**Background**

Robotics laboratories test navigation, sensing and group behaviour on real floors. They need a six-wheeled, skid-steered research robot that carries its own computer, takes the users' instruments and survives faulty control code. It works in dry indoor rooms, among walls, furniture and people, and is serviced by its users.

**Goals**

- Carry 3 kg of instruments on top, fixed by the users with small screws in no set pattern.
- Drive at 0.5 m/s or more, and climb a 1 in 10 ramp steadily with full payload.
- Turn a full circle on the spot with full payload.
- Measure wheel travel in steps of 0.1 mm or finer.
- Sense walls and furniture all round, from 50 to 200 mm away.
- Run 6 hours at an average of 8 W from a 12 V battery, which is changed by hand without tools. The battery must bear a push of 100 N.
- Run from a 15 V bench supply with the battery removed.
- Let users reach all signal terminals without tools.

**Constraints**

- At most 360 mm long, 350 mm wide and 225 mm high.
- At most 5 kg with battery, without payload.
- At least 20 mm of clearance under the chassis, for sills and cable covers.
- Withstand a knock of 300 N at the front, at either front corner and at the rear.
- Take three PC/104 cards (90 x 96 mm, the standard's hole pattern), stacked 15 mm apart.
- Offer an RS-232 port on a nine-pin D connector, which bears a push of 40 N.
- One switch cuts all power.
- 60 robots a year.

# The design

## What the floor asks of the drive

At the limits of the brief the loaded robot weighs 8 kg, or 78 N. On a 1 in 10 ramp, with 0.03 for rolling, it needs 78 × 0.13 = 10 N. On 82.5 mm tyres that is 0.21 N m a side.

Turning on the spot is harder, because the tyres scrub sideways. If the robot stood only on its end wheels, 90 mm from the middle, rubber with a friction of 0.8 would resist with 78 × 0.8 × 0.09 = 5.6 N m. Over a track of 273 mm, each side would then need 0.85 N m. Six wheels set in one line can end up like this on an uneven floor.

I therefore set the middle axles 3 mm lower. The robot stands on the middle pair and one end pair, which halves the scrub lever to 45 mm and the torque to 0.43 N m. The price is that it leans 1.9 degrees forward or back.

## One motor a side, not six

Six gear motors would weigh 640 g, against 280 g for two with belts and pulleys. The rear ones would also lie where the battery goes. So one motor a side drives the middle axle, and two toothed belts take the drive to the end axles.

The motor is a bought 12 V, 6 W unit, 22 mm across, with a 58.5:1 planetary gearhead. At 8,100 rpm it gives 7.1 mN m, so 7.1 × 58.5 × 0.7 = 0.29 N m at 139 rpm, or 0.6 m/s. The bridges allow 1.6 A, which gives 0.7 N m for about 3 s. If the mean current over 5 s passes 0.68 A, a comparator lowers the limit, whatever the user's code does. The encoder sits on the motor shaft: 100 pulses become 5,850 a wheel turn, or 22.6 a millimetre. On the wheel's axle the same encoder would give one pulse every 2.6 mm.

## Keeping wheel loads off the gearhead

A wheel fixed to the gearhead's 4 mm shaft, even with its middle only 20 mm out, would bend that shaft with 80 × 20 / 6.3 = 254 MPa when the robot stands on one wheel. That leaves too little for knocks.

Each wheel gets its own 8 mm stainless axle in two flanged ball bearings, 15 mm apart between centres. The bearing carrier reaches into the rim, so the wheel's middle plane lies only 9 mm outside the outer bearing, which carries 80 × 24 / 15 = 128 N. An Oldham coupling rated at 1.7 N m joins motor and middle axle and takes up their offset.

The belts have 80 teeth of 3 mm pitch and run on 20-tooth pulleys. The end carriers slide 0.8 mm either way. Each is pulled outward with 50 N and tightened, which puts 25 N in each strand.

Belt cases, covers, carriers and motor mounts are milled from 6061 aluminium. Their bores and dowel holes set the alignment, and 60 robots a year don't call for castings. Axles are turned from hexagon bar, whose flats remain as the 12 mm wheel drive. Rims are sintered nylon and carry bought model tyres with foam inserts.

## A folded tray under a flat plate

The tray is 1.5 mm 5052 aluminium, laser-cut and bent to a hat section. The drive blocks bolt to its walls, the two motors lie end to end between them, and a skid rises under the nose. A 2.5 mm plate closes the top and carries bodywork, boards and sensors. Knocks on the bodywork are led into this plate.

The payload deck is 3 mm aluminium with 128 holes of 4 mm on a 10 mm grid. Its middle lies 76 mm ahead of the middle axles, within the front axles' 90 mm. The battery lies low at the rear and offsets part of the load, but with a full deck the robot leans onto its front wheels.

## Two ways to make the shells

Moulds would suit far more than 60 sets a year. Hood and upper body leave a tool in one direction, so they are vacuum-formed in ABS, with walls of about 2.5 mm. A sintered nylon frame, bonded under the upper body, carries deck and hood.

The sensor band and bumper bulge outward and draw in again above and below, so a formed sheet would lock on its tool. Bumper, side strips and rear panel are therefore sintered in nylon and painted to match.

## Battery, boards and sensing

The battery must hold 8 W × 6 h = 48 Wh. Ten nickel-metal hydride cells of 4 Ah, 17 mm across, would give exactly that and leave nothing for ageing. I therefore use cells of 4.5 Ah, 18.2 mm across, which give 54 Wh and weigh 620 g; case and bay are sized for them. Lithium cells would save some 300 g, which the mass limit doesn't need, and would require a circuit to guard each cell. The pack slides in from behind onto a floating plug and is held by one captive thumb screw.

The power board lies under the deck, below a polycarbonate guard. The main board lies under the hood with its card stack. With the battery out, a suppressor holds the rail under 24 V when the motors brake.

A latching stop button stands on the upper body, left of the hood, where a hand finds it from above. Its nut clamps the shell to the nylon frame, which takes the blow. Its two leads are pushed on while the upper body is held just above its posts.

Sixteen infrared sensors look out level: six in the nose, one at each front corner, two each side and four at the rear.

Leads between tray and boards pass through one lined window in the plate. No lead crosses a turning joint, and the encoder leads have slack.

## Building and opening it

Bearings are pressed onto each axle by their inner rings, with the carrier between, so no press force passes the balls. Each end pulley is laid in its slack belt before the axle comes through the cover. The finished blocks bolt to the tray, then come battery bay, plate with bodywork, boards, sensors, upper body, deck, hood and wheels.

For a belt change the cover comes off with its axles, and no bearing is pressed again. The hood lifts off by hand.

## Against the brief

- **Size:** met, 324 x 313 x 202 mm of 360 x 350 x 225.
- **Mass:** met, 4.2 kg of 5.
- **Payload:** met, 3 kg. In the middle of the 150 mm between its screws, 30 N bend the perforated deck with 30 × 150 / 4 / 118 = 10 MPa, and 5052 yields at 190. Fixing screws may reach only 9 mm below the deck's top, and 8 mm above the guard's own screws. Their nuts are fitted with the deck off.
- **Speed:** met, 0.6 m/s against 0.5.
- **Ramp:** met. At the built 7.2 kg it takes 0.19 N m a side of 0.3.
- **Full circle on the spot:** met by calculation. It takes 0.38 N m a side, or about 0.87 A, which the limiter allows from rest for at least 3.9 s; a circle at half speed takes 3 s. Endless spinning under full load isn't possible.
- **Travel steps:** met, 0.044 mm against 0.1.
- **Clearance:** 28 mm level and 24 mm under the tail when rocked back, which leaves over 3 mm for the tyres to sink under load. Met if they sink no further, which is to be measured; otherwise they need stiffer inserts.
- **Sensing, 50 to 200 mm:** to be tested. The beams run 102 mm above the floor, so lower objects may go unseen.
- **Run time:** met with new cells, 54 / 8 = 6.75 h. Once they have lost 11% and hold less than 4 Ah, which the pack's gauge shows, they must be replaced. How soon that comes is to be tested on aged cells.
- **Tool-free battery change:** met. The thumb screw turns by hand, and its knob and the other ear draw the pack out.
- **Push on the battery, 100 N:** to be tested. The lid sees about 42 MPa if its case gives no help, close to what sintered nylon bears. Before release it must grow from 3 to 4 mm, which brings this to 24 MPa.
- **Bench supply:** to be tested.
- **Terminals:** met. Two strips are reached through the hood's opening, two with the hood off.
- **Front knock:** met at the middle, where a stay bears on the plate's edge with 300 / (6 × 2.5) = 20 MPa, of some 45 that the nylon bears. The skin between stays is to be tested.
- **Corner knock:** met on the side strips, where two screws share it, at 150 / (2.9 × 7) = 7 MPa in the nylon. To be tested on the bumper's own ends.
- **Rear knock:** met. Spread over 50 mm of solid lip it is 3 MPa. A low obstacle meets the tyres or the tray's rear edge, which sees 300 / (50 × 1.5) = 4 MPa.
- **Cards:** met, with about 26 mm over the third's rear corners.
- **Serial port:** not met yet. The nine-pin D connector is there, but its RS-232 driver has still to be put on the main board. The 40 N push is to be tested.
- **Switch:** met for motors, computer and sensors, though the pack, its leads, the charging pin and the power board's input stay live. The buyer has yet to say whether that counts as all power; if not, a two-pole switch must cut the leads from both pack and bench supply before they reach the power board. It sits at the tail of a robot that faulty code may drive at people, so the latching stop button on top is wired in series with it. The switch is turned off before the button is released, because releasing the button alone would start the program anew. That hazard stays open: the power board needs a latch, not in the model yet, that keeps the motors off until a button on the rear panel is pressed.

One weak spot remains in the belts. If an end wheel takes half a side's peak torque, its belt pulls 0.35 / 0.00955 = 37 N and the slack strand keeps about 7 N. If that wheel takes it all, the pull is 73 N, the slack strand goes loose and the belt may jump. Before release the bridges' limit must fall from 1.6 to 1 A, or 0.44 N m: the pull is then 46 N, the slack strand keeps 2 N, and the robot can still turn on the spot. This needs a stall test. There is no suspension beyond the tyres, and the open slots and hood keep the robot to dry rooms.

design.py (build123d, millimetres) builds the pieces and their assembly, and ends with product, the parts list, where each made piece names the folder of its shop programs. Its other words: bodies: what moves as one, the first standing still; joins: how the copies of a body hold; joints: a tree, each at 0 in the pose drawn; couples: gears, screws, belts and cables; rolls: how it runs on the floor; cables: drawn only; order: each copy with the way it comes from, and how far; show: about six seconds of the product at work; along: threaded on before the wire is fixed; in_place: wound, tied or threaded where it sits; carries: the load of its use; yearly: how many are made in a year; spec: the ratings, loads, sizes and flows of such a product; drives: what moves each axis; tools: tool points with their payload; tolerances: datums, sizes and fits that matter, by piece. Part 1 of 3:

FILE: design.py
"""Six-wheeled skid-steer research robot. The nose points to -y, the robot's left is +x."""
import functools
import math

from build123d import *

UP = (Align.CENTER, Align.CENTER, Align.MIN)
DOWN = (Align.CENTER, Align.CENTER, Align.MAX)
M3_CLEAR, M3_SINK, M25_CLEAR = 3.4, 6.8, 2.9
CLINCH_HOLE = 4.2  # M3 self-clinching nuts and standoffs
TAPPING_PILOT, TAPPING_CLEAR = 2.3, 3.2  # 2.9 mm screws in plastic

# ---- Wheels. Names in _W are distances from the robot's middle plane.
TYRE_D, TYRE_WIDE, TYRE_W = 82.5, 40, 136.5
AXLE_Z = TYRE_D / 2
BELT_CENTRES, DROP = 90, 3  # the middle axles lie lower, which eases turning
WHEEL_U = math.sqrt(BELT_CENTRES ** 2 - DROP ** 2)
AXLES = [(-WHEEL_U, DROP), (0, 0), (WHEEL_U, DROP)]
BEAD_R, BEAD_OUT, BEAD_IN, BEAD_HIGH = 21.9, 17.3, 14.5, 1.8
SIDEWALL_R, SHOULDER_R, TREAD_HALF, TREAD_CROWN, TYRE_WALL = 31, 37, 14.5, 0.6, 2.4
GROOVES, GROOVE_PITCH, GROOVE_WIDE, GROOVE_DEEP = 6, 4.6, 1.5, 1
NOTCHES, NOTCH_WIDE = 40, 1.5
FOAM_D, FOAM_BORE, FOAM_WIDE = 78, 43.5, 25  # squeezed between rim and tread
RIM_D, RIM_FRONT, RIM_BACK, RIM_WALL = 46.4, 24, -13.5, 2
BARREL_R, DISH_R, DISH_RISE, HUB_D, HUB_LONG, RIM_RIBS = 22.2, (7, 12), 4, 19, 8, 6
BEAD_RIB, BEAD_PLAY = 1.4, 0.1  # each bead is glued into a channel between a flange and a rib

# ---- Drive blocks (u along the robot, v up from the middle axle, w outward)
AXLE_D, COLLAR_D, WHEEL_THREAD = 8, 10, 5
HEX_FLATS, HEX_TURNED, HEX_LONG = 12, 13.5, 4.5  # the 12 mm hexagon drive of model-car wheels
HEX_PLAY, RIM_BORE = 0.45, 5.4  # the sintered socket keeps 0.2 of play at its tightest, and the nut takes up the rest
SHANK_D = 7.98  # slides into pulleys and coupling
JOURNAL_D, JOURNAL_BAND = 8.005, [-0.004, 0.005]  # 8 k6, turned to the middle of its band: the bearings' inner rings are pressed on
BEARING_D, BEARING_WIDE, BEARING_FLANGE_D, BEARING_FLANGE = 16, 5, 18, 1.1  # F688-2Z
BEARING_SEAT, END_FLOAT = 16.01, 0.1  # 16 H7: the outer rings slide in, so that no press force passes the balls
HOUSING_W, HOUSING_WALL, HOUSING_THICK, COUPLING_HOLE = 82, 5, 26.5, 21
COVER_W, COVER_THICK = HOUSING_W + HOUSING_THICK, 5
BLOCK_TOP, BLOCK_BOTTOM, CHAMBER_R, HOUSING_END, COVER_END = 18, -13.25, 11.6, (105, 15), (107, 8)  # an end is its reach and its corners' radius
ISLAND_V, ISLAND_R, BOLT_U, DOWEL_U, COVER_SCREW_U = 1.5, 4.5, (28, 68), 38.5, 49
BOLTS = [(s * u, ISLAND_V) for s in (-1, 1) for u in BOLT_U]
COVER_DOWELS = [(s * DOWEL_U, ISLAND_V) for s in (-1, 1)]
COVER_SCREWS = [(s * COVER_SCREW_U, ISLAND_V) for s in (-1, 1)]
DOWEL_D, DOWEL_LONG, DOWEL_PRESS, DOWEL_SLIP, COVER_TAP_DEEP, LEAD_IN = 3, 10, 2.98, 3.02, 8, 0.3
DOWEL_DEEP, DOWEL_SLOT = 6, 4  # the cover's second dowel stands in a slot
COLLAR_W, INNER_BEARING_W = 130, 110
HUB_W = COLLAR_W + 1
SEAT_W, AXLE_TIP_W, THREAD_RUN_OUT = HUB_W + HEX_LONG, 147.5, 2  # the nut clamps the rim's web on the hexagon's end
END_AXLE_W = 88
# Each axle runs in a carrier. The end carriers slide by TAKE_UP either way: pull each outward with 50 N to tension its belt, and tighten it.
CARRIER_W, CARRIER_FLANGE, CARRIER_FLANGE_THICK, CARRIER_CORNER, TAKE_UP = COVER_W + COVER_THICK, (33, 25), 3.5, 4, 0.8
BOSS_D, BOSS_HIGH = 22, COLLAR_W - BEARING_FLANGE - END_FLOAT - CARRIER_W
PILOT_HOLE, PILOT_D, PILOT_LONG = 20, 19.95, CARRIER_W - INNER_BEARING_W - BEARING_FLANGE
CARRIER_SLOTS = [(s * 12, t * 9) for s in (-1, 1) for t in (-1, 1)]
CARRIER_SCREWS = [(u + du, v + dv) for u, v in AXLES for du, dv in CARRIER_SLOTS]
SPACER_THICK, SPACER_BORE, SPACER_D = 1, 8.1, 10.4
SLEEVE_LONG = COLLAR_W - INNER_BEARING_W - 2 * BEARING_WIDE
CLIP_THICK, CLIP_GROOVE_D, CLIP_GROOVE_WIDE = 0.8, 7.6, 0.9  # DIN 471
CLIP_W = INNER_BEARING_W - SPACER_THICK - CLIP_THICK
FLAT_DEEP, PULLEY_FLAT_W = 0.5, (90, 106)
PITCH, PULLEY_TEETH, BELT_TEETH, BELT_WIDE = 3, 20, 80, 6  # HTD 3M
PULLEY_FACE, PULLEY_FLANGE_D, PULLEY_FLANGE, PULLEY_W = 7.4, 22, 1.2, (93, 103)
PULLEY_HUB_D, PULLEY_HUB = 15, 6  # on the end pulleys, whose screws are tightened with the belt on
HUB_SCREW = PULLEY_FACE / 2 + PULLEY_FLANGE + PULLEY_HUB / 2
MOTOR_W, MOTOR_D, GEARHEAD_LONG, CAN_LONG, ENCODER_LONG = 59.5, 22, 22, 30, 6
MOTOR_SHAFT_D, MOTOR_SHAFT_LONG, MOTOR_PILOT_D, MOTOR_PCD = 4, 12, 12, 17
MOTOR_SCREWS = [(MOTOR_PCD / 2 * math.cos(a), MOTOR_PCD / 2 * math.sin(a)) for a in (math.radians(45 + 90 * k) for k in range(4))]
MOUNT_LONG, MOUNT_HIGH, MOUNT_WALL, MOUNT_GAP, MOUNT_CORNER = 38, 22.5, 3, 21, 2
MOUNT_THICK = HOUSING_W - MOTOR_W
MOUNT_SCREWS, MOUNT_DOWELS, MOUNT_DOWEL_DEEP = [(14.5, 5), (-14.5, -5)], [(14.5, -5), (-14.5, 5)], 7
COUPLING_D, COUPLING_LONG, COUPLING_HUB, COUPLING_BORE_DEEP, TENON, DISC_PLAY = 19, 22, 6.5, 6, (5, 3), 0.3  # Oldham coupling with clamp hubs
COUPLING_W = MOTOR_W + MOTOR_SHAFT_LONG - COUPLING_BORE_DEEP
MIDDLE_AXLE_W = COUPLING_W + COUPLING_LONG - COUPLING_BORE_DEEP

# ---- Chassis
SHEET, BEND_R = 1.5, 1.5
TRAY_Z = AXLE_Z + BLOCK_BOTTOM
FLOOR_Z = TRAY_Z + SHEET
PLATE_Z, PLATE_THICK = 87.5, 2.5
PLATE_TOP = PLATE_Z + PLATE_THICK
TRAY_HALF, TRAY_FLARE_Z, TRAY_TOP_HALF, TRAY_FLANGE_X = 79, (60, 78), 108, 99
TRAY_WINDOW, TRAY_WINDOW_Z, TRAY_WINDOW_X = 41, 61, 76
SKID_Y, SKID_HALF, SKID_LONG, SKID_ANGLE = -83, 76, 68, 25
TONGUE_HALF, TONGUE_Y = 66, 128  # the tongue's edge is the tail's bumper: it stands 5 behind the battery's lid and 6 behind its knob
PLATE_SCREWS = [(s * 92, y) for s in (1, -1) for y in (-98, 0, 88)]
PLATE_SIDE, PLATE_NOSE, PLATE_TAIL, PLATE_CORNERS = ((129.5, -122), 124), -163, 131, (30, 20)
PLATE_WINDOW, WINDOW_R = (68, 44, 5), 6  # wide, long, middle
BAY_HALF, BAY_TOP, BAY_Y, BAY_FOOT_X, BAY_WALL_HALF, BAY_WALL_Z = 50.5, 73.5, 29.5, 65, 42, 32
BAY_SIDE_Y, BAY_TAB_Y, BAY_TAB_HALF, LATCH_X, LATCH_Z = (34, 101), 105, 11, 66, 48
BAY_TAB_X = (74, -60)  # the lid's arms stop on both tabs, in line with the bay's walls; the longer tab takes the thumb screw
BAY_STUDS = [(s * 58.5, y) for s in (1, -1) for y in (44, 92)]

# ---- Battery of ten 4/3 FA cells
CELL_D, CELL_LONG, CELL_PITCH, CELL_Y = 18.2, 67, 18.5, 49
CASE_WIDE, CASE_HIGH, CASE_WALL, CASE_Y, CASE_LONG = 97, 41.5, 2, 32, 88
LID_Y = CASE_Y + CASE_LONG
PACK_Z = FLOOR_Z + CASE_HIGH / 2
CELLS = [(c * CELL_PITCH, r * CELL_PITCH / 2) for c, r in ((0, -1), (-1, -1), (-2, -1), (-2, 1), (-1, 1), (0, 1), (1, 1), (2, 1), (2, -1), (1, -1))]  # in series
CASE_POSTS, POST_D, LID_THICK, SPIGOT, PACK_PLAY = [(s * 1.5 * CELL_PITCH, 0) for s in (1, -1)], 6.4, 3, 3, 0.3
ARM_THICK, EAR_X, EAR_THICK, EAR_HIGH, INSERT_D, INSERT_LONG = 4, 75, 7, 22, 4, 3  # the ears are set forward, so that the knob lies sunk beside the case; it and the other ear draw the pack
EAR_Y = BAY_TAB_Y + EAR_THICK
BARRIER, TAB_ROOM, CELL_STOP, CELL_PEG, CELL_PEG_V = 1.5, 0.5, (3, 3.5), (4, 12), 16  # the cell frame: a plate over the tabs, a stop for each cell, and pegs between the cells
LEAD_HOLE, LEAD_SLOT = 4, 5.5
KNOB_D, KNOB_LONG, LATCH_LONG, LATCH_THREAD = 14, 10, 10, 4
THERMAL_SWITCH, THERMISTOR, PROBE_Y = (7.6, 3.8, 20), (3, 12), CELL_Y + 11  # both lie between the cells, in heat-conducting glue
SWITCH_SLIDE = CELL_PITCH / math.sqrt(2) - (CELL_D + THERMAL_SWITCH[0]) / 2  # the switch stands cornerwise between four cells, with its narrow side against the first
THERMISTOR_V = CELL_PITCH / 2 - math.sqrt(((CELL_D + THERMISTOR[0]) / 2) ** 2 - (CELL_PITCH / 2) ** 2)  # against two cells of the upper row
CELL_PAD, CELL_PAD_THICK = (80, 27), 6  # squeezed to 4 between lid and cells: about 80 N, four times the plug's push
PACK_BOARD, PACK_BOARD_Y, PACK_SCREWS = (45, 26), CASE_Y + 10, [(19.5, 6), (-19.5, 6)]
THERMISTOR_PADS, THERMISTOR_HOLE = [(-10, 10.5), (-7.5, 10.5)], 0.8
PACK_PLUG, PACK_PLUG_V, BLADE_PITCH, SOCKET_SCREW_X, PACK_PIN_HOLE = (31, 7), 4, 5, 22, 1.6
PLUG_FLOAT, PLUG_FLANGE, PLUG_SLEEVE_D, PLUG_SLEEVE = 1, 2.8, 4.5, 3  # the plug floats on two sleeves, and its guide posts find the socket before the blades touch
GUIDE_X, GUIDE_D, GUIDE_LONG, GUIDE_POINT, GUIDE_FUNNEL, BLADE_LONG = 12, 3, 9, 2, 5.4, 6.5
BLADES = [(k - 1.5) * BLADE_PITCH for k in range(4)]

# ---- Bodywork. PLAN is half the outline at the seam; rows are (height, then how far sides, nose and tail stand out from it).
SEAM_Z, SEAM_GAP, SPLIT_X, WALL = 115, 0.5, 98, 2.5
PLAN = [(0, 134), (45, 134), (85, 133.5), (108, 132), (122, 124), (128, 108), (129, 80), (131, 30), (132.5, -25), (133, -70), (132.5, -96), (129, -115), (121, -129), (110, -139), (97, -147), (78, -155.5), (42, -164.5), (0, -167.5)]
TOP_Z = 134
UPPER = [(SEAM_Z, 0, 0, 0), (118.5, -0.2, -0.5, -0.2), (122, -0.7, -1.5, -0.6), (125.3, -1.8, -4, -1.5), (128.2, -3.9, -8.5, -3.3), (130.6, -7, -14.5, -5.8), (132.4, -11, -21, -9), (133.5, -15.5, -28, -12.5), (TOP_Z, -20, -35, -16)]
BAND = [(92, 0.8, 7, 1.5), (103, 0.6, 3.6, 0.8), (SEAM_Z - SEAM_GAP, 0, 0, 0)]
BUMPER = [(60, -9, 7, -4.5), (65, -5, 13.5, -1), (71, -2, 17.5, 2), (77, -0.5, 19, 3.2), (82, 0.4, 19.3, 3.6), (86, 0.7, 18.3, 3.6), (89, 0.8, 15.7, 3.1), (91, 0.8, 11.7, 2.3), BAND[0]]
BUMPER_ROOM = [(59, -13, 1.5, -8.5), (66, -7.2, 11, -3.2), (72, -4.2, 15, -0.3), (78, -2.8, 16.5, 0.8), (83, -2, 16.5, 1.1), (87, -1.7, 13.5, 0.9), (PLATE_TOP, -1.7, 6, 0)]
SHELF, SHELF_THICK, REVEAL = (-5, -3.5, -6.5), 2.5, (-2.2, -3, -6)  # the band's inside: where it lies on the plate, and above
ARCH_R, ARCH_Z, SILL_Z = 45, 88, 95
NOSE_SLOT = (78, 81)  # half widths at the sill and at the top
SIDE_SLOT = [(-57, SILL_Z), (56, SILL_Z), (53, 116), (-64, 116)]
CORNER_X, CORNER_Y, TAIL_CORNER_Y, SCOOP_X = 102, -109, 102, 118
TAIL_WINDOW_X, TAIL_WINDOW_WIDE, TAIL_PAD = 80, 24, 4
STRIP_SCREWS, BUMPER_SCREW, PANEL_SCREW, SHELL_BOSS_D, SHELL_BOSS_HIGH = [(123, -68), (121, 72)], (88, -140.5), (94, 125), 8, 11
BUMPER_STAYS, BUMPER_STAY_THICK = [(x, -138) for x in (-48, 0, 48)], 6  # they lead a knock into the carrier plate
CORNER_SCREWS, CORNER_BLOCK, CORNER_PLAY = [(102.5, -133), (109.5, -114)], (114, -109), 0.3  # each bumper corner is backed by a block that is screwed under the plate
PANEL_STAYS, STAY_THICK, STAY_INSET, PANEL_FOOT = [(-68.6, 111.5), (41, 111.5)], 3, 2.3, (17, 1.5)  # each side of the panel board; they take the push of plug and switch
WELL_X, WELL_BACK, WELL_CORNER_Y, WELL_FRONT, WELL_R = 88, -22, -119, -129, 6
DISH_AT, DISH_D, DISH_DEEP, PORT_HOLE = (-112, 88), (20, 15), 2.5, 12.2
STOP_AT, STOP_THREAD, STOP_HOLE, STOP_SEAT, STOP_NUT, STOP_LONG, STOP_TAB = (93, 66), 22, 22.3, 30, (26, 4), 32, (4, 6)  # the stop button, on the flat beside the hood
PORT_THREAD, PORT_LONG, STEP_R, STEP_TOOL_R, STEP_END = 12, 12, 2, 2, WELL_X - 3
HOOD_X, HOOD_FRONT, HOOD_BACK, HOOD_TOP, HOOD_CROWN_R, HOOD_DRAFT = 73, -21.5, 133, 203, 340, 2.6
HOOD_BROW_R, HOOD_TAIL_R, HOOD_EDGE_R, HOOD_FALL, HOOD_PLAY = 22, 10, 6, 1.8, 0.4
OPENING_X, OPENING_HIGH, OPENING_ARCH, OPENING_R, OPENING_BEVEL = (57, 55), 50, 4, 4, 1.5
LEDGE_Z, LEDGE_THICK, LEDGE_WIDE, FRAME_WALL, FRAME_FLANGE, FRAME_TAIL, FRAME_BACK = 123, 3, 6, 2, 9, 116, 129
NIB_Y, NIB_Z, NIB_HOLE, NIB_HIGH = (22, 82), 127.5, 5, 1.3
DECK_THICK, DECK_X, DECK_PLAY, DECK_TONGUE = 3, 82.7, 0.3, (56, -14)
DECK_PITCH, DECK_HOLE, DECK_GRID, DECK_GRID_Y = 10, 4, (16, 9), -76
DECK_SLOT = (-71, -71, 14, 41)  # middle and size of the cable slot
DECK_SCREWS = [(s * 75, y) for s in (1, -1) for y in (-36, -106)]
FRAME_SCREWS = [(s * 64, y) for s in (1, -1) for y in (5, 104)]
PANEL_Y, PANEL_WALL, PANEL_HALF, PANEL_Z, PANEL_HIGH = 131, 2, 65, 102, 18  # rear controls
SWITCH_X, SERIAL_X, RESET_X, MODE_X, LAMP_X = 51, -38, -15, -4, [6 + 5 * k for k in range(3)] + [3.5 + 5 * k for k in range(4)]
SERIAL_CUT_OUT, SERIAL_PITCH, SERIAL_WALL, SERIAL_BODY, JACK_THREAD = (20.5, 11.4), 25, 1.2, 6, 2.8  # DE-9, mounted from behind by two 4-40 UNC jack screws
LAMPS = [(x + 2, 3 if k < 3 else -3) for k, x in enumerate(LAMP_X)]
PIPE_D, PIPE_HOLE, PIPE_LONG, PIPE_DOME = 3, 3.3, 6.4, (4, 1.5)  # a light pipe for each lamp, set in epoxy after painting; its dome stands out and is seen from above
BAFFLE, BAFFLE_X, BAFFLE_GAP, LAMP_CELL = (20.4, 11.4), 13, 0.3, (3.7, 1.4)  # a block behind the panel shuts each lamp into a cell of its own

# ---- Boards and sensors
BOARD = 1.6
SENSOR_BOARD, HOLDER_HIGH, SENSOR_SCREW_Y, SENSOR_PEG_X, PEG_D = (20, 24), 15.9, -11.5, 6.5, 2
HOLDER_DEEP, PEG_HOLE, IR_Y, IR_PINS = 7, 2.2, -4, (-4.4, -1.9, 1.9, 4.4)
NOSE_CENTRE, NOSE_R, NOSE_STEP = 85, 248, 5.9
FRONT_SENSORS = [(NOSE_R * math.sin(a), NOSE_CENTRE - NOSE_R * math.cos(a), 180 + math.degrees(a)) for a in (math.radians((k + 0.5) * NOSE_STEP) for k in range(3))] + [(107, -135, 218)]
REAR_SENSORS = [(127.5, -42, 270), (126, 33, 270), (117.5, 121, 315), (TAIL_WINDOW_X, 129, 0)]
SENSORS = [(s * x, y, s * turn) for some in (FRONT_SENSORS, REAR_SENSORS) for s in (1, -1) for x, y, turn in some]
POWER_BOARD, POWER_Y, POWER_Z = (136, 90), -67, PLATE_Z + 10
POWER_HOLES = [(s * 63, y) for s in (1, -1) for y in (-39, 24)]
POWER_SENSOR_X, MAIN_FUSE, FUSE_HOLDER, PORT_PEG = (7, 21, 35, 49), (38.25, 21), (25, 9.6, 12.5), (2.35, 40.35)
POWER_PLUGS = {"switch": 54, "supply": 39, "battery": 25, "left motor": 13, "memory": 2, "right motor": -9, "link": -32, "port": -58}
MAIN_BOARD, MAIN_Y, MAIN_Z = (116, 122), 58, PLATE_TOP + 25
CARD, CARD_HOLES = (90.17, 95.89), [(5.08, 5.08), (85.09, 5.08), (8.89, 90.81), (82.55, 90.81)]  # PC/104: the card, and its holes from the corner by the bus
RACK_HOLES = [(CARD[1] / 2 - v, u - CARD[0] / 2) for u, v in CARD_HOLES]  # the card's bus edge lies toward +x
MAIN_SENSOR_Y = (-24, -10, 18, 4)
MAIN_PLUGS = {"link": (-21, -42), "supply": (30, -42), "left encoder": (16, -38), "right encoder": (3, -38), "panel": (8, 20)}
TERMINAL_WAYS, TERMINAL_PITCH, TERMINAL_DEEP, TERMINAL_HIGH = 12, 3.5, 12, 14
TERMINALS = [(s * 28.5, t * 52, 90 + 90 * t) for t in (-1, 1) for s in (-1, 1)]
SELECTOR_Y = -55
RACK_POST, GUARD, GUARD_THICK = 15, (96, 90), 2
GUARD_Z, POWER_GUARD_Z = MAIN_Z + BOARD + RACK_POST, POWER_Z + BOARD + RACK_POST
POWER_GUARD_X, POWER_GUARD_Y = 67, (-55, -48.5, 45)
PANEL_BOARD, PANEL_BOARD_X, PANEL_BOARD_Y = (100, 20), -14, PANEL_Y - PANEL_WALL - SERIAL_BODY - BOARD
PANEL_HOLES, PANEL_LINK_X = [(-59.5, 0), (-18.5, 6.8), (31, 0)], 12


def turned(points):
    """A half section in (radius, z), ready to be revolved about z."""
    with BuildSketch(Plane.XZ) as section:
        Polygon(*points, align=None)
    return section.sketch


def countersunk(points, top, deep):
    """Cutter for M3 countersunk screws that enter at height top."""
    with BuildPart(mode=Mode.PRIVATE) as cutter:
        with Locations(*[(x, y, top) for x, y in points]):
            Cylinder(M3_CLEAR / 2, deep, align=DOWN)
            Cone(M3_CLEAR / 2, M3_SINK / 2, (M3_SINK - M3_CLEAR) / 2, align=DOWN)
    return cutter.part


# ======== Bodywork
@functools.cache
def plan_points():
    points = [Vector(x, y) for x, y in PLAN] + [Vector(-x, y) for x, y in PLAN[-2:0:-1]]
    curve = Edge.make_spline(points, periodic=True)
    runs = [0.0]
    for a, b in zip(points, points[1:] + points[:1]):
        runs.append(runs[-1] + (b - a).length)
    return points, [Vector(-t.Y, t.X) for t in (curve.tangent_at(p) for p in points)], runs


def outline(z, side, nose, tail):
    """The body's plan at height z, moved outward by side, nose and tail."""
    points, normals, runs = plan_points()
    moved = [p + n * (side * n.X ** 2 + (nose if n.Y < 0 else tail) * n.Y ** 2) for p, n in zip(points, normals)]
    return Wire([Edge.make_spline([Vector(p.X, p.Y, z) for p in moved], periodic=True, parameters=runs)])


def skin(rows):
    return Solid.make_loft([outline(*row) for row in rows])


def inside_rows(rows, wall):
    """The rows of the face that lies one wall inside."""
    out = []
    for k, row in enumerate(rows):
        a, b = rows[max(k - 1, 0)], rows[min(k + 1, len(rows) - 1)]
        leans = [math.atan2(a[i] - b[i], b[0] - a[0]) for i in (1, 2, 3)]
        if k == len(rows) - 1:
            out.append((row[0] - wall, *row[1:]))
        else:
            sink = wall * math.sin((leans[0] + leans[1]) / 2)
            out.append((row[0] - sink, *(row[i] - (wall - sink * math.sin(t)) / math.cos(t) for i, t in zip((1, 2, 3), leans))))
    return out


def dish(wall):
    """The dimple for the interface connector, grown by wall."""
    slope = (DISH_D[0] - DISH_D[1]) / 2 / DISH_DEEP
    floor = DISH_D[1] / 2 + wall * math.tan(math.atan(1 / slope) / 2)
    high = DISH_DEEP + wall + 0.5
    return Solid.make_cone(floor, floor + slope * high, high, Plane((*DISH_AT, TOP_Z - DISH_DEEP - wall)))


def upper_room(below=1):
    """The inside of the upper body, which runs on below the rim."""
    rows = inside_rows(UPPER, WALL)
    rows[0] = (SEAM_Z - below, *(d + 0.06 * below for d in rows[0][1:]))
    return skin(rows).cut(dish(WALL))


def well(grow=0, back=HOOD_BACK + 10):
    """The opening for deck and hood, in plan."""
    x, hood_x, step = WELL_X + grow, HOOD_X + HOOD_PLAY + grow, WELL_BACK + grow
    with BuildSketch(mode=Mode.PRIVATE) as plan:
        with BuildLine():
            Polyline((x, WELL_CORNER_Y - grow), (x, step), (hood_x, step), (hood_x, back), (-hood_x, back), (-hood_x, step), (-x, step), (-x, WELL_CORNER_Y - grow))
            ThreePointArc((-x, WELL_CORNER_Y - grow), (0, WELL_FRONT - grow), (x, WELL_CORNER_Y - grow))
        make_face()
        fillet(plan.vertices().group_by(Axis.Y)[0], max(WELL_R + grow, 2))
        fillet([v for v in plan.vertices() if abs(v.Y - step) < 0.01 and abs(v.X) > x - 0.01], 3)
    return plan.sketch


def step_blend():
    """Cutter that rounds the edge of the step on each side of the hood."""
    r, end = STEP_TOOL_R, STEP_END
    with BuildSketch(mode=Mode.PRIVATE) as half:
        Rectangle(r + STEP_R, STEP_R, align=(Align.MIN, Align.MAX))
        with Locations((r + STEP_R, -STEP_R)):
            Circle(STEP_R, mode=Mode.SUBTRACT)
    with BuildPart(mode=Mode.PRIVATE) as cutter:
        extrude(Plane.YZ * half.sketch, amount=end, both=True)
        for s in (1, -1):
            revolve(Plane.YZ.offset(s * end) * half.sketch, Axis((s * end, 0, 0), (0, 0, -s)), 90)
    return Pos(0, WELL_BACK - r, TOP_Z) * cutter.part


def make_upper_body():
    with BuildPart() as body:
        add(skin(UPPER))
        add(dish(0), mode=Mode.SUBTRACT)
        add(upper_room(), mode=Mode.SUBTRACT)
        with BuildSketch(Plane.XY.offset(LEDGE_Z - HOOD_PLAY)):
            add(well())
        extrude(amount=TOP_Z, mode=Mode.SUBTRACT)
        add(step_blend(), mode=Mode.SUBTRACT)
        with Locations((*DISH_AT, TOP_Z)):
            Cylinder(PORT_HOLE / 2, 10, align=DOWN, mode=Mode.SUBTRACT)
        with Locations((*STOP_AT, TOP_Z + 1)):
            Cylinder(STOP_HOLE / 2, 10, align=DOWN, mode=Mode.SUBTRACT)
    return body.part


def hood_nib():
    """Snaps into a hole of the hood, which lifts off when its sides are pressed in. It points along +x."""
    r = NIB_HOLE / 2 - 0.45
    with BuildPart(mode=Mode.PRIVATE) as nib:
        with BuildSketch(Plane.XZ):
            Polygon((-1, -r), (NIB_HIGH, -r), (NIB_HIGH, -0.5), (0, r), (-1, r), align=None)
        extrude(amount=r, both=True)
        Cylinder(r - 0.02, 10, rotation=(0, 90, 0), mode=Mode.INTERSECT)
    return nib.part


def make_body_frame():
    """Bonded under the opening: it lines the well, carries deck and hood, and takes the screws."""
    foot, glue_z = LEDGE_Z - LEDGE_THICK, TOP_Z - WALL - 0.1
    hood_x, toe = HOOD_X + HOOD_PLAY, DECK_X + DECK_PLAY
    with BuildPart(mode=Mode.PRIVATE) as sides:  # the well's black sides slope down to the deck
        with BuildSketch(Plane.XZ.offset(-WELL_BACK)):
            Polygon((toe, LEDGE_Z), (WELL_X + 1, LEDGE_Z), (WELL_X + 1, TOP_Z - 0.3), (WELL_X - 1.2, TOP_Z - 0.3), (toe, LEDGE_Z + DECK_THICK), align=None)
            mirror(about=Plane.YZ)
        extrude(amount=WELL_BACK - WELL_FRONT)
        with BuildPart(mode=Mode.INTERSECT):
            extrude(Plane.XY.offset(LEDGE_Z) * well(0.5), amount=glue_z - 0.4 - LEDGE_Z, dir=(0, 0, 1))
            extrude(Plane.XY.offset(LEDGE_Z) * well(-0.1), amount=TOP_Z - LEDGE_Z, dir=(0, 0, 1))
    with BuildPart() as frame:
        with BuildSketch(Plane.XY.offset(foot)):
            add(well(FRAME_WALL, FRAME_BACK))
        extrude(amount=glue_z - foot)
        with BuildSketch(Plane.XY.offset(LEDGE_Z)):
            add(well())
        extrude(amount=TOP_Z, mode=Mode.SUBTRACT)
        with BuildSketch(Plane.XY.offset(foot)):
            add(well(-LEDGE_WIDE, FRAME_BACK - LEDGE_WIDE / 2))
            for x, y in DECK_SCREWS + FRAME_SCREWS:  # screw pads
                with Locations((x + math.copysign(3, x), y)):
                    SlotCenterToCenter(6, 10, mode=Mode.SUBTRACT)
        extrude(amount=LEDGE_THICK, mode=Mode.SUBTRACT)
        for s in (1, -1):
            front, back = WELL_CORNER_Y + WELL_R, WELL_BACK - 3
            for x, y0, y1 in ((WELL_X, front + 8, back), (hood_x, WELL_BACK + 8, FRAME_TAIL)):  # glue flanges
                with Locations((s * (x + FRAME_WALL + FRAME_FLANGE / 2), (y0 + y1) / 2, glue_z)):
                    Box(FRAME_FLANGE, y1 - y0, FRAME_WALL, align=DOWN)
            with Locations(*[Location((s * hood_x, y, NIB_Z), (0, 0, 90 + 90 * s)) for y in NIB_Y]):
                add(hood_nib())
        with Locations((*STOP_AT, glue_z)):  # seat of the stop button, which leads a blow into the frame
            Cylinder(STOP_SEAT / 2, FRAME_WALL, align=DOWN)
            Cylinder(STOP_HOLE / 2, FRAME_WALL, align=DOWN, mode=Mode.SUBTRACT)
        with Locations((0, WELL_CORNER_Y + WELL_R - 10, glue_z - 0.4)):  # the nose begins to fall here
            Box(3 * WELL_X, 20, 1, align=UP, mode=Mode.SUBTRACT)
        with Locations((0, FRAME_BACK, LEDGE_Z)):  # and the tail here
            Box(3 * WELL_X, 2 * (FRAME_BACK - FRAME_TAIL), TOP_Z, align=UP, mode=Mode.SUBTRACT)
        add(sides.part)
        with Locations(*[(x, y, foot) for x, y in DECK_SCREWS + FRAME_SCREWS]):
            Cylinder(M3_CLEAR / 2, LEDGE_THICK, align=UP, mode=Mode.SUBTRACT)
    return frame.part


def hood_solid(wall, below=0):
    """The hood's outside, or the face that lies wall inside it: its side view swung about the crown's centre."""
    lean, fall, high = math.tan(math.radians(HOOD_DRAFT)), math.tan(math.radians(HOOD_FALL)), HOOD_TOP - LEDGE_Z
    under, brow, tail = 40, HOOD_TOP - wall, HOOD_TOP - wall - fall * (HOOD_BACK - HOOD_FRONT)
    with BuildPart(mode=Mode.PRIVATE) as hood:
        with BuildSketch(Plane.YZ) as side:
            Polygon((HOOD_FRONT + wall - under * lean, LEDGE_Z - under), (HOOD_BACK - wall + under * lean, LEDGE_Z - under),
                    (HOOD_BACK - wall - (tail - LEDGE_Z) * lean, tail), (HOOD_FRONT + wall + (brow - LEDGE_Z) * lean, brow), align=None)
            corners = side.vertices().sort_by(Axis.Y)
            fillet(corners[-1], HOOD_BROW_R - wall)
            fillet(side.vertices().filter_by(lambda v: v.X > HOOD_BACK / 2).sort_by(Axis.Y)[-1], HOOD_TAIL_R - wall)
        revolve(axis=Axis((0, 0, HOOD_TOP - HOOD_CROWN_R), (0, 1, 0)))
        with BuildSketch(Plane.XZ):
            foot, top = HOOD_X - wall + below * lean, HOOD_X - wall - (high + 5) * lean
            Polygon((-foot, LEDGE_Z - below), (foot, LEDGE_Z - below), (top, HOOD_TOP + 5), (-top, HOOD_TOP + 5), align=None)
        extrude(amount=2 * HOOD_BACK, both=True, mode=Mode.INTERSECT)
        flanks = [hood.faces().sort_by(Axis.X)[k] for k in (0, -1)]
        fillet([edge for face in flanks for edge in face.edges().sort_by(Axis.Z)[1:]], HOOD_EDGE_R - wall)
    return hood.part


HOOD_FACE = Plane((0, HOOD_FRONT, LEDGE_Z), (1, 0, 0), (0, -math.cos(math.radians(HOOD_DRAFT)), math.sin(math.radians(HOOD_DRAFT))))


def hood_opening(grow=0):
    """The arched opening, on the hood's front face."""
    with BuildSketch(mode=Mode.PRIVATE) as opening:
        with BuildLine():
            Polyline((-OPENING_X[1], OPENING_HIGH), (-OPENING_X[0], -10), (OPENING_X[0], -10), (OPENING_X[1], OPENING_HIGH))
            ThreePointArc((OPENING_X[1], OPENING_HIGH), (0, OPENING_HIGH + OPENING_ARCH), (-OPENING_X[1], OPENING_HIGH))
        make_face()
        fillet(opening.vertices().group_by(Axis.Y)[-1], OPENING_R)
        if grow:
            offset(amount=grow, kind=Kind.INTERSECTION)
    return opening.sketch


def make_hood():
    # Its outside lies on the tool. The wall is drawn even; as formed it is thicker at the foot and thinner in the roof's corners
    with BuildPart() as hood:
        add(hood_solid(0))
        add(hood_solid(WALL, 1), mode=Mode.SUBTRACT)
        with BuildSketch(HOOD_FACE.offset(2)):
            add(hood_opening())
        extrude(amount=-8, mode=Mode.SUBTRACT)
        with BuildSketch(HOOD_FACE.offset(-OPENING_BEVEL - 0.2)):
            add(hood_opening(-0.2))
        with BuildSketch(HOOD_FACE.offset(0.5)):
            add(hood_opening(OPENING_BEVEL + 0.5))
        loft(ruled=True, mode=Mode.SUBTRACT)
        with Locations(*[Location((0, y, NIB_Z), (0, 90, 0)) for y in NIB_Y]):  # for the frame's nibs
            Cylinder(NIB_HOLE / 2, 3 * HOOD_X, mode=Mode.SUBTRACT)
    return hood.part


@functools.cache
def lower_body():
    """Sensor band and bumper all round, from which strips, front bumper and rear panel are cut."""
    with BuildPart(mode=Mode.PRIVATE) as ring:
        faces = [face for rows in (BUMPER, BAND) for face in skin(rows).faces() if face.geom_type != GeomType.PLANE or abs(face.center().Z - BAND[0][0]) > 1]
        add(Solid(Shell(faces)).fix())
        add(skin(BUMPER_ROOM), mode=Mode.SUBTRACT)
        for z, inside in ((PLATE_TOP - 1, SHELF), (PLATE_TOP + SHELF_THICK, REVEAL)):
            extrude(Face(outline(z, *inside)), amount=SEAM_Z, dir=(0, 0, 1), mode=Mode.SUBTRACT)
        with BuildSketch(Plane.YZ):  # wheel arch
            with BuildLine():
                centre = Vector(-WHEEL_U, AXLE_Z + DROP)
                top = (centre.X - math.sqrt(ARCH_R ** 2 - (ARCH_Z - centre.Y) ** 2), ARCH_Z)
                Polyline((centre.X - ARCH_R, centre.Y), (2 * TONGUE_Y, centre.Y), (2 * TONGUE_Y, ARCH_Z), top)
                RadiusArc(top, (centre.X - ARCH_R, centre.Y), -ARCH_R)
            make_face()
        extrude(amount=2 * TYRE_W, both=True, mode=Mode.SUBTRACT)
    return ring.part


def shell_bosses(points):
    # Bosses, and their holes, for the screws that come up through the carrier plate
    places = [Plane((x, y, PLATE_TOP)) for x, y in points]
    return [Solid.make_cylinder(SHELL_BOSS_D / 2, SHELL_BOSS_HIGH, p) for p in places], [Solid.make_cylinder(TAPPING_PILOT / 2, 9, p) for p in places]


def corner_block():
    """Fills the bumper's corner up to the carrier plate's edge, and reaches under the plate beside the tyre."""
    foot, (side, back) = PLATE_Z - SHELL_BOSS_HIGH, CORNER_BLOCK
    with BuildPart(mode=Mode.PRIVATE) as block:
        with Locations((SPLIT_X + SEAM_GAP / 2, back, foot)):
            Box(TYRE_W - SPLIT_X, 70, SEAM_Z - foot, align=(Align.MIN, Align.MAX, Align.MIN))
        with BuildSketch(Plane.YZ.offset(side)):
            with Locations((-WHEEL_U, AXLE_Z + DROP)):
                Circle(ARCH_R + 0.5)
        extrude(amount=TYRE_W, mode=Mode.SUBTRACT)
        extrude(Plane.XY.offset(PLATE_Z) * plate_outline(CORNER_PLAY), amount=SEAM_Z, dir=(0, 0, 1), mode=Mode.SUBTRACT)
        add(Pos(0.6, -0.6, 0.4) * skin(BUMPER_ROOM), mode=Mode.INTERSECT)
        with Locations(*[(x, y, PLATE_Z) for x, y in CORNER_SCREWS]):
            Cylinder(TAPPING_PILOT / 2, 9, align=DOWN, mode=Mode.SUBTRACT)
        with Locations((*SENSOR_SCREWS[3], PLATE_Z)):  # room for the tip of the corner sensor's screw
            Cylinder(2.5, 2, align=DOWN, mode=Mode.SUBTRACT)
    return block.part


@functools.cache
def make_left_strip():
    bosses, holes = shell_bosses(STRIP_SCREWS)
    with BuildPart() as strip:
        add(lower_body())
        split(bisect_by=Plane.YZ.offset(SPLIT_X + SEAM_GAP / 2))
        add(corner_block())
        with Locations(((SCOOP_X + 129) / 2, CORNER_Y + 1, PLATE_TOP)):  # deep reveal behind the corner window
            Box(129 - SCOOP_X, 14, SEAM_Z - SEAM_GAP - PLATE_TOP, align=UP)
        add(bosses)
        with Locations(*[(x + 4, y, PLATE_TOP) for x, y in STRIP_SCREWS]):  # webs to the wall
            Box(8, SHELL_BOSS_D - 2, SHELL_BOSS_HIGH, align=UP)
        add(holes, mode=Mode.SUBTRACT)
        with BuildSketch(Plane.YZ.offset(CORNER_X)) as windows:
            Polygon(*SIDE_SLOT, align=None)
            Polygon((TAIL_CORNER_Y, SILL_Z + 2), (160, SILL_Z + 2), (160, SEAM_Z + 1), (TAIL_CORNER_Y, SEAM_Z + 1), align=None)
            fillet(windows.vertices().filter_by(lambda v: v.Y < SEAM_Z), 2)
            with BuildLine():
                Polyline((CORNER_Y - 3, SEAM_Z + 1), (-190, SEAM_Z + 1), (-190, SILL_Z), (CORNER_Y - 6, SILL_Z))
                ThreePointArc((CORNER_Y - 6, SILL_Z), (CORNER_Y + 1, 105), (CORNER_Y - 3, SEAM_Z + 1))
            make_face()
        extrude(amount=TYRE_W, mode=Mode.SUBTRACT)
    return strip.part


def make_right_strip():
    with BuildPart() as strip:
        add(mirror(make_left_strip(), about=Plane.YZ, mode=Mode.PRIVATE))
    return strip.part


def make_front_bumper():
    bosses, holes = shell_bosses([(s * BUMPER_SCREW[0], BUMPER_SCREW[1]) for s in (1, -1)])
    foot, back = PLATE_Z - SHELL_BOSS_HIGH, BUMPER_STAYS[0][1]
    with BuildPart(mode=Mode.PRIVATE) as stays:
        with BuildSketch(*[Plane.YZ.offset(x) for x, _ in BUMPER_STAYS]):
            Polygon((back, foot), (back, PLATE_Z), (PLATE_NOSE, PLATE_Z), (PLATE_NOSE, SEAM_Z), (-200, SEAM_Z), (-200, foot - 10), align=None)
        extrude(amount=BUMPER_STAY_THICK / 2, both=True)
        add(Pos(0, -0.8, 0.4) * skin(BUMPER_ROOM), mode=Mode.INTERSECT)
        with Locations(*[(x, y, PLATE_Z) for x, y in BUMPER_STAYS]):
            Cylinder(SHELL_BOSS_D / 2, SHELL_BOSS_HIGH, align=DOWN)
            Cylinder(TAPPING_PILOT / 2, 9, align=DOWN, mode=Mode.SUBTRACT)
    with BuildPart() as bumper:
        add(lower_body())
        with Locations((0, -200, 0)):
            Box(2 * SPLIT_X - SEAM_GAP, 200, 2 * SEAM_Z, align=UP, mode=Mode.INTERSECT)
        add(bosses)
        add(stays.part)
        with Locations(*[(s * BUMPER_SCREW[0], BUMPER_SCREW[1] - 5.5, PLATE_TOP) for s in (1, -1)]):  # webs to the pillars
            Box(SHELL_BOSS_D - 2, 10, SHELL_BOSS_HIGH, align=UP)
        add(holes, mode=Mode.SUBTRACT)
        with BuildSketch(Plane.XZ.offset(120)) as slot:
            Polygon((-NOSE_SLOT[0], SILL_Z), (NOSE_SLOT[0], SILL_Z), (NOSE_SLOT[1], SEAM_Z + 1), (-NOSE_SLOT[1], SEAM_Z + 1), align=None)
            fillet(slot.vertices().group_by(Axis.Y)[0], 2)
        extrude(amount=70, mode=Mode.SUBTRACT)
    return bumper.part


def d_shape(wide, high, corner):
    """The outline of a D-sub shell, with its wide side toward +y."""
    with BuildSketch(mode=Mode.PRIVATE) as shape:
        Trapezoid(wide, high, 80, rotation=180)
        fillet(shape.vertices(), corner)
    return shape.sketch


def make_rear_panel():
    bosses, holes = shell_bosses(PANEL_FIXINGS)
    inner, baffle = PANEL_Y - PANEL_WALL, PANEL_BOARD_Y + BOARD + BAFFLE_GAP
    with BuildPart() as panel:
        add(lower_body())
        with Locations((0, PLATE_TAIL, ARCH_Z)):  # the lip is solid up to the carrier plate's edge, which takes a knock from behind
            Box(2 * SPLIT_X, TAIL_PAD, PLATE_TOP + 0.5 - ARCH_Z, align=(Align.CENTER, Align.MIN, Align.MIN))
        with Locations((0, 200, 0)):
            Box(2 * SPLIT_X - SEAM_GAP, 200, 2 * SEAM_Z, align=UP, mode=Mode.INTERSECT)
        with Locations((0, PANEL_Y + 5, PANEL_Z)):  # recess for the controls
            Box(2 * PANEL_HALF - 4, 10, PANEL_HIGH, mode=Mode.SUBTRACT)
        with Locations((0, inner - 5, PANEL_Z)):
            Box(2 * PANEL_HALF, 10, 40, mode=Mode.SUBTRACT)
        add(bosses)
        for x, y in PANEL_STAYS:
            with BuildSketch(Plane.YZ.offset(x - math.copysign(STAY_INSET, x))):
                Polygon((y, PLATE_TOP), (inner + 1, PLATE_TOP), (inner + 1, PANEL_Z + PANEL_HIGH / 2), (y, PLATE_TOP + SHELL_BOSS_HIGH), align=None)
            extrude(amount=STAY_THICK / 2, both=True)
        (low_x, _), (high_x, _) = PANEL_STAYS
        with Locations(((low_x + high_x) / 2, inner, PLATE_TOP)):  # a foot from stay to stay, under the panel board
            Box(high_x - low_x - 2 * STAY_INSET, *PANEL_FOOT, align=(Align.CENTER, Align.MAX, Align.MIN))
        with BuildSketch(Plane.XZ.offset(-inner)):  # posts for the panel board
            with Locations(*[(x, PANEL_Z + v) for x, v in PANEL_HOLES]):
                Circle(3)
        extrude(amount=inner - PANEL_BOARD_Y - BOARD)
        with BuildSketch(Plane.XZ.offset(-baffle)):
            with Locations((BAFFLE_X, PANEL_Z)):
                RectangleRounded(*BAFFLE, 2)
        extrude(amount=baffle - inner)
        with Locations(*[Location((x, baffle, PANEL_Z + v), (-90, 0, 0)) for x, v in LAMPS]):
            Cylinder(PIPE_HOLE / 2, PANEL_Y - baffle, align=UP, mode=Mode.SUBTRACT)
            Cylinder(LAMP_CELL[0] / 2, LAMP_CELL[1], align=UP, mode=Mode.SUBTRACT)
        add(holes, mode=Mode.SUBTRACT)
        with BuildSketch(Plane.XZ.offset(-PANEL_BOARD_Y)):
            with Locations(*[(x, PANEL_Z + v) for x, v in PANEL_HOLES]):
                Circle(0.85)
        extrude(amount=-(inner + 0.5 - PANEL_BOARD_Y), mode=Mode.SUBTRACT)
        with BuildSketch(Plane.XZ.offset(-inner + 3)):
            with Locations((SWITCH_X, PANEL_Z)):
                Rectangle(19.4, 13)
            with Locations((SERIAL_X, PANEL_Z)):
                add(d_shape(*SERIAL_CUT_OUT, 3.4).rotate(Axis.Z, 180))
                with GridLocations(SERIAL_PITCH, 0, 2, 1):
                    Circle(1.6)
            with Locations((RESET_X, PANEL_Z)):
                Circle(2)
            with Locations((MODE_X, PANEL_Z)):
                Circle(3.5)
            with Locations((TAIL_WINDOW_X, SILL_Z + 2), (-TAIL_WINDOW_X, SILL_Z + 2)):
                RectangleRounded(TAIL_WINDOW_WIDE, 30, 2, align=(Align.CENTER, Align.MIN))
        extrude(amount=-15, mode=Mode.SUBTRACT)
        with BuildSketch(Plane.XZ.offset(-inner - SERIAL_WALL)):  # thinner under the jack screws, so that a plug goes right home
            with Locations((SERIAL_X, PANEL_Z)):
                RectangleRounded(SERIAL_PITCH + 8, SERIAL_CUT_OUT[1] + 3, 2)
        extrude(amount=-PANEL_WALL, mode=Mode.SUBTRACT)
    return panel.part


def deck_holes():
    x, y, wide, long = DECK_SLOT
    grid = [((i - (DECK_GRID[0] - 1) / 2) * DECK_PITCH, DECK_GRID_Y + (j - (DECK_GRID[1] - 1) / 2) * DECK_PITCH) for i in range(DECK_GRID[0]) for j in range(DECK_GRID[1])]
    return [p for p in grid if p not in DECK_SCREWS and (abs(p[0] - x) > wide / 2 + 5 or abs(p[1] - y) > long / 2 + 5)]


def deck_blank():
    play = DECK_PLAY
    half, back = DECK_TONGUE
    step, corner = WELL_BACK - play, WELL_CORNER_Y - play
    with BuildSketch(mode=Mode.PRIVATE) as blank:
        with BuildLine():
            Polyline((DECK_X, corner), (DECK_X, step), (half, step), (half, back), (-half, back), (-half, step), (-DECK_X, step), (-DECK_X, corner))
            ThreePointArc((-DECK_X, corner), (0, WELL_FRONT + 2 * play), (DECK_X, corner))
        make_face()
        fillet(blank.vertices().group_by(Axis.Y)[0], 3)
        fillet(blank.vertices().filter_by(lambda v: v.Y > step - 1 and (v.Y > step + 1 or abs(v.X) > half + 1)), 2)
        with Locations(*deck_holes()):
            Circle(DECK_HOLE / 2, mode=Mode.SUBTRACT)
        with Locations(DECK_SLOT[:2]):
            RectangleRounded(*DECK_SLOT[2:], 2, mode=Mode.SUBTRACT)
    return blank.sketch


def make_deck():
    with BuildPart() as deck:
        extrude(deck_blank(), amount=DECK_THICK, dir=(0, 0, 1))
        add(countersunk(DECK_SCREWS, DECK_THICK, DECK_THICK), mode=Mode.SUBTRACT)
    return deck.part


def make_protection_plate():
    with BuildPart() as plate:
        with BuildSketch():
            RectangleRounded(*GUARD, 4)
            with Locations(*RACK_HOLES):
                Circle(M3_CLEAR / 2, mode=Mode.SUBTRACT)
        extrude(amount=GUARD_THICK)
    return plate.part


def make_power_guard():
    """Keeps the payload's screws, and what drops through the deck's holes, off the power board."""
    x, (nose, corner, back) = POWER_GUARD_X, POWER_GUARD_Y
    with BuildPart() as guard:
        with BuildSketch() as plan:
            with BuildLine():
                Polyline((x, corner), (x, back), (-x, back), (-x, corner))
                ThreePointArc((-x, corner), (0, nose), (x, corner))
            make_face()
            fillet(plan.vertices(), 4)
            with Locations(*POWER_HOLES):
                Circle(M3_CLEAR / 2, mode=Mode.SUBTRACT)
        extrude(amount=GUARD_THICK, dir=(0, 0, 1))
    return guard.part


# ======== Chassis
PANEL_FIXINGS = [(s * PANEL_SCREW[0], PANEL_SCREW[1]) for s in (1, -1)] + PANEL_STAYS
SHELL_SCREWS = [(s * x, y) for s in (1, -1) for x, y in STRIP_SCREWS] + [(s * BUMPER_SCREW[0], BUMPER_SCREW[1]) for s in (1, -1)] + PANEL_FIXINGS
SENSOR_PLACES = [Location((x, y, PLATE_TOP), (0, 0, turn)) for x, y, turn in SENSORS]
SENSOR_SCREWS, SENSOR_PEGS = ([tuple((place * Pos(x, SENSOR_SCREW_Y)).position)[:2] for place in SENSOR_PLACES] for x in (0, SENSOR_PEG_X))
STAY_SCREWS = BUMPER_STAYS + [(s * x, y) for s in (1, -1) for x, y in CORNER_SCREWS]
POWER_POSTS = [(x, POWER_Y + y) for x, y in POWER_HOLES]
MAIN_POSTS = [(x, MAIN_Y + y) for x, y in RACK_HOLES]


def bent_strip(points, thick=SHEET):
    """The section of a bent sheet whose middle plane runs through points."""
    with BuildSketch(mode=Mode.PRIVATE) as section:
        with BuildLine(mode=Mode.PRIVATE) as middle:
            FilletPolyline(*points, radius=BEND_R + thick / 2)
        trace(middle.line.edges(), line_width=thick)
    return section.sketch


def tray_wall():
    """A side wall of the tray as seen from the side, in (y, z)."""
    half = [(TRAY_HALF, TRAY_Z), (TRAY_HALF, TRAY_FLARE_Z[0]), (TRAY_TOP_HALF, TRAY_FLARE_Z[1]), (TRAY_TOP_HALF, PLATE_Z)]
    return half + [(-y, z) for y, z in half[::-1]]


def make_tray():
    x, low, high, tilt = HOUSING_W - SHEET / 2, TRAY_Z + SHEET / 2, PLATE_Z - SHEET / 2, math.radians(SKID_ANGLE)
    with BuildPart() as tray:
        with BuildSketch(Plane.XZ):
            add(bent_strip([(-TRAY_FLANGE_X, high), (-x, high), (-x, low), (x, low), (x, high), (TRAY_FLANGE_X, high)]))
        extrude(amount=TRAY_TOP_HALF, both=True)
        with BuildSketch(Plane.YZ):
            Polygon(*tray_wall(), align=None)
        extrude(amount=TRAY_FLANGE_X, both=True, mode=Mode.INTERSECT)
        with BuildSketch(Plane.YZ):  # skid under the nose
            add(bent_strip([(-TRAY_HALF, low), (SKID_Y, low), (SKID_Y - SKID_LONG * math.cos(tilt), low + SKID_LONG * math.sin(tilt))]))
        extrude(amount=SKID_HALF, both=True)
        with Locations((0, (TRAY_HALF + TONGUE_Y) / 2, TRAY_Z)):  # floor of the battery bay
            Box(2 * TONGUE_HALF, TONGUE_Y - TRAY_HALF, SHEET, align=UP)
        with Locations(*[(s * (TRAY_WINDOW_X + 5), 0, TRAY_Z) for s in (1, -1)]):  # for the motor mounts
            Box(10, TRAY_WINDOW, TRAY_WINDOW_Z - TRAY_Z, align=UP, mode=Mode.SUBTRACT)
        with BuildSketch(Plane.YZ):
            with Locations(*[(u, AXLE_Z + v) for u, v in BOLTS]):
                Circle(CLINCH_HOLE / 2)
        extrude(amount=HOUSING_W, both=True, mode=Mode.SUBTRACT)
        with Locations(*[(x, y, PLATE_Z) for x, y in PLATE_SCREWS]):
            Cylinder(CLINCH_HOLE / 2, SHEET, align=DOWN, mode=Mode.SUBTRACT)
        with Locations(*[(x, y, TRAY_Z) for x, y in BAY_STUDS]):
            Cylinder(1.5, SHEET, align=UP, mode=Mode.SUBTRACT)
    return tray.part

def make_battery_bay():
    x, low, high = BAY_HALF - SHEET / 2, FLOOR_Z + SHEET / 2, BAY_TOP - SHEET / 2
    front, back, middle = BAY_Y + SHEET / 2, BAY_TAB_Y - SHEET / 2, sum(BAY_SIDE_Y) / 2
    with BuildPart() as bay:
        with BuildSketch(Plane.XZ.offset(-BAY_SIDE_Y[1])):
            add(bent_strip([(-BAY_FOOT_X, low), (-x, low), (-x, high), (x, high), (x, low), (BAY_FOOT_X, low)]))
        extrude(amount=BAY_SIDE_Y[1] - BAY_SIDE_Y[0])
        with BuildSketch(Plane.YZ):  # front wall, which carries the plug
            add(bent_strip([(front, BAY_WALL_Z), (front, high), (middle, high)]))
        extrude(amount=BAY_WALL_HALF, both=True)
        with BuildSketch(Plane.XY.offset(LATCH_Z)):  # tabs for the pack's ears
            for tip in BAY_TAB_X:
                add(bent_strip([(math.copysign(x, tip), middle), (math.copysign(x, tip), back), (tip, back)]))
        extrude(amount=BAY_TAB_HALF, both=True)
        with BuildSketch(Plane.XZ.offset(-BAY_Y)):
            with Locations((0, PACK_Z + PACK_PLUG_V)):
                Rectangle(PACK_PLUG[0] + 2 * PLUG_FLOAT, PACK_PLUG[1] + 2 * PLUG_FLOAT)
                with GridLocations(2 * SOCKET_SCREW_X, 0, 2, 1):
                    Circle(1.5)
        extrude(amount=-SHEET, mode=Mode.SUBTRACT)
        with BuildSketch(Plane.XZ.offset(-BAY_TAB_Y)):
            with Locations((LATCH_X, LATCH_Z)):
                Circle(CLINCH_HOLE / 2)
        extrude(amount=SHEET, mode=Mode.SUBTRACT)
        with Locations(*[(x, y, FLOOR_Z) for x, y in BAY_STUDS]):
            Cylinder(M3_CLEAR / 2 + 0.2, SHEET, align=UP, mode=Mode.SUBTRACT)
    return bay.part


def plate_outline(grow=0):
    (front_x, front_y), rear_x = PLATE_SIDE
    with BuildSketch(mode=Mode.PRIVATE) as plan:
        with BuildLine():
            Polyline((front_x, front_y), (rear_x, PLATE_TAIL), (-rear_x, PLATE_TAIL), (-front_x, front_y))
            ThreePointArc((-front_x, front_y), (0, PLATE_NOSE), (front_x, front_y))
        make_face()
        fillet(plan.vertices().group_by(Axis.Y)[0], PLATE_CORNERS[0])
        fillet(plan.vertices().group_by(Axis.Y)[-1], PLATE_CORNERS[1])
        if grow:
            offset(amount=grow)
    return plan.sketch


def plate_blank():
    with BuildSketch(mode=Mode.PRIVATE) as blank:
        add(plate_outline())
        with Locations((0, PLATE_WINDOW[2])):  # cable way to motors and battery
            RectangleRounded(*PLATE_WINDOW[:2], WINDOW_R, mode=Mode.SUBTRACT)
        for points, d in ((PLATE_SCREWS + DECK_SCREWS + FRAME_SCREWS + MAIN_POSTS, M3_CLEAR), (SHELL_SCREWS + STAY_SCREWS, TAPPING_CLEAR), (POWER_POSTS, CLINCH_HOLE)):
            with Locations(*points):
                Circle(d / 2, mode=Mode.SUBTRACT)
    return blank.sketch


def make_carrier_plate():
    with BuildPart() as plate:
        extrude(plate_blank(), amount=PLATE_THICK, dir=(0, 0, 1))
        with Locations(*SENSOR_SCREWS):  # M2.5
            Cylinder(1.25, PLATE_THICK, align=UP, mode=Mode.SUBTRACT)
        with Locations(*SENSOR_PEGS):
            Cylinder(PEG_HOLE / 2, PLATE_THICK, align=UP, mode=Mode.SUBTRACT)
    return plate.part


# ======== Drive block
def block_outline(half, corner):
    with BuildSketch(mode=Mode.PRIVATE) as plan:
        with Locations((0, (BLOCK_TOP + BLOCK_BOTTOM) / 2)):
            RectangleRounded(2 * half, BLOCK_TOP - BLOCK_BOTTOM, corner)
    return plan.sketch


def chamber():
    """The room for belts and pulleys, round two islands that take the screws."""
    with BuildSketch(mode=Mode.PRIVATE) as plan:
        Polygon(*[(u + TAKE_UP * u / WHEEL_U, v) for u, v in AXLES], align=None)
        offset(amount=CHAMBER_R)
        with Locations(*[(s * sum(BOLT_U) / 2, ISLAND_V) for s in (1, -1)]):
            SlotCenterToCenter(BOLT_U[1] - BOLT_U[0], 2 * ISLAND_R, mode=Mode.SUBTRACT)
    return plan.sketch


def make_drive_housing():
    """The belt case. It carries the motor; the axles come off with the cover."""
    with BuildPart() as housing:
        extrude(block_outline(*HOUSING_END), amount=HOUSING_THICK)
        with BuildSketch(Plane.XY.offset(HOUSING_WALL)):
            add(chamber())
        extrude(amount=HOUSING_THICK, mode=Mode.SUBTRACT)
        for points, d in (([(0, 0)], COUPLING_HOLE), (BOLTS, M3_CLEAR), (MOUNT_DOWELS, DOWEL_PRESS), (MOUNT_SCREWS, 3)):
            with Locations(*points):
                Cylinder(d / 2, HOUSING_THICK, align=UP, mode=Mode.SUBTRACT)
        with Locations(*[(u, v, HOUSING_THICK) for u, v in COVER_DOWELS]):
            Cylinder(DOWEL_PRESS / 2, DOWEL_DEEP + 1, align=DOWN, mode=Mode.SUBTRACT)
        with Locations(*[(u, v, HOUSING_THICK) for u, v in COVER_SCREWS]):  # M3, blind
            Cylinder(1.5, COVER_TAP_DEEP, align=DOWN, mode=Mode.SUBTRACT)
            Cylinder(1.25, COVER_TAP_DEEP + 2, align=DOWN, mode=Mode.SUBTRACT)
    return housing.part


def slot(at, wide, long):
    with BuildSketch(mode=Mode.PRIVATE) as hole:
        with Locations(at):
            SlotOverall(long, wide)
    return hole.sketch


def make_drive_cover():
    with BuildPart() as cover:
        with BuildSketch():
            add(block_outline(*COVER_END))
            Circle(PILOT_HOLE / 2, mode=Mode.SUBTRACT)
            for at in AXLES[::2]:  # the end carriers slide here
                add(slot(at, PILOT_HOLE, PILOT_HOLE + 2 * TAKE_UP), mode=Mode.SUBTRACT)
            with Locations(*CARRIER_SCREWS):  # M3
                Circle(1.5, mode=Mode.SUBTRACT)
            with Locations(COVER_DOWELS[0]):
                Circle(DOWEL_SLIP / 2, mode=Mode.SUBTRACT)
            add(slot(COVER_DOWELS[1], DOWEL_SLIP, DOWEL_SLOT), mode=Mode.SUBTRACT)
        extrude(amount=COVER_THICK)
        add(countersunk(BOLTS + COVER_SCREWS, COVER_THICK, COVER_THICK), mode=Mode.SUBTRACT)
    return cover.part


def make_bearing_carrier():
    """Its flange lies on z = 0, its pilot in the cover, and its boss reaches into the rim. One bore takes both bearings."""
    r, c = BEARING_SEAT / 2, LEAD_IN
    with BuildPart() as carrier:
        with BuildSketch():
            RectangleRounded(*CARRIER_FLANGE, CARRIER_CORNER)
            for at in CARRIER_SLOTS:
                add(slot(at, M3_CLEAR, M3_CLEAR + 2 * TAKE_UP), mode=Mode.SUBTRACT)
        extrude(amount=CARRIER_FLANGE_THICK)
        Cylinder(BOSS_D / 2, BOSS_HIGH, align=UP)
        Cylinder(PILOT_D / 2, PILOT_LONG, align=DOWN)
        chamfer(carrier.faces().sort_by(Axis.Z)[0].edges(), c)
        revolve(turned([(0, -PILOT_LONG), (r + c, -PILOT_LONG), (r, c - PILOT_LONG), (r, BOSS_HIGH - c), (r + c, BOSS_HIGH), (0, BOSS_HIGH)]), Axis.Z, mode=Mode.SUBTRACT)
    return carrier.part


def make_motor_mount():
    with BuildPart() as mount:
        with BuildSketch():
            RectangleRounded(MOUNT_LONG, MOUNT_HIGH, MOUNT_CORNER)
        extrude(amount=MOUNT_THICK)
        with Locations((0, 0, MOUNT_WALL)):  # room for the coupling, open for the key
            Box(MOUNT_GAP, MOUNT_HIGH, MOUNT_THICK, align=UP, mode=Mode.SUBTRACT)
        for points, d in (([(0, 0)], MOTOR_PILOT_D), (MOTOR_SCREWS, M25_CLEAR), (MOUNT_SCREWS, M3_CLEAR)):
            with Locations(*points):
                Cylinder(d / 2, MOUNT_THICK, align=UP, mode=Mode.SUBTRACT)
        with Locations(*[(u, v, MOUNT_THICK) for u, v in MOUNT_DOWELS]):
            Cylinder(DOWEL_SLIP / 2, MOUNT_DOWEL_DEEP, align=DOWN, mode=Mode.SUBTRACT)
    return mount.part
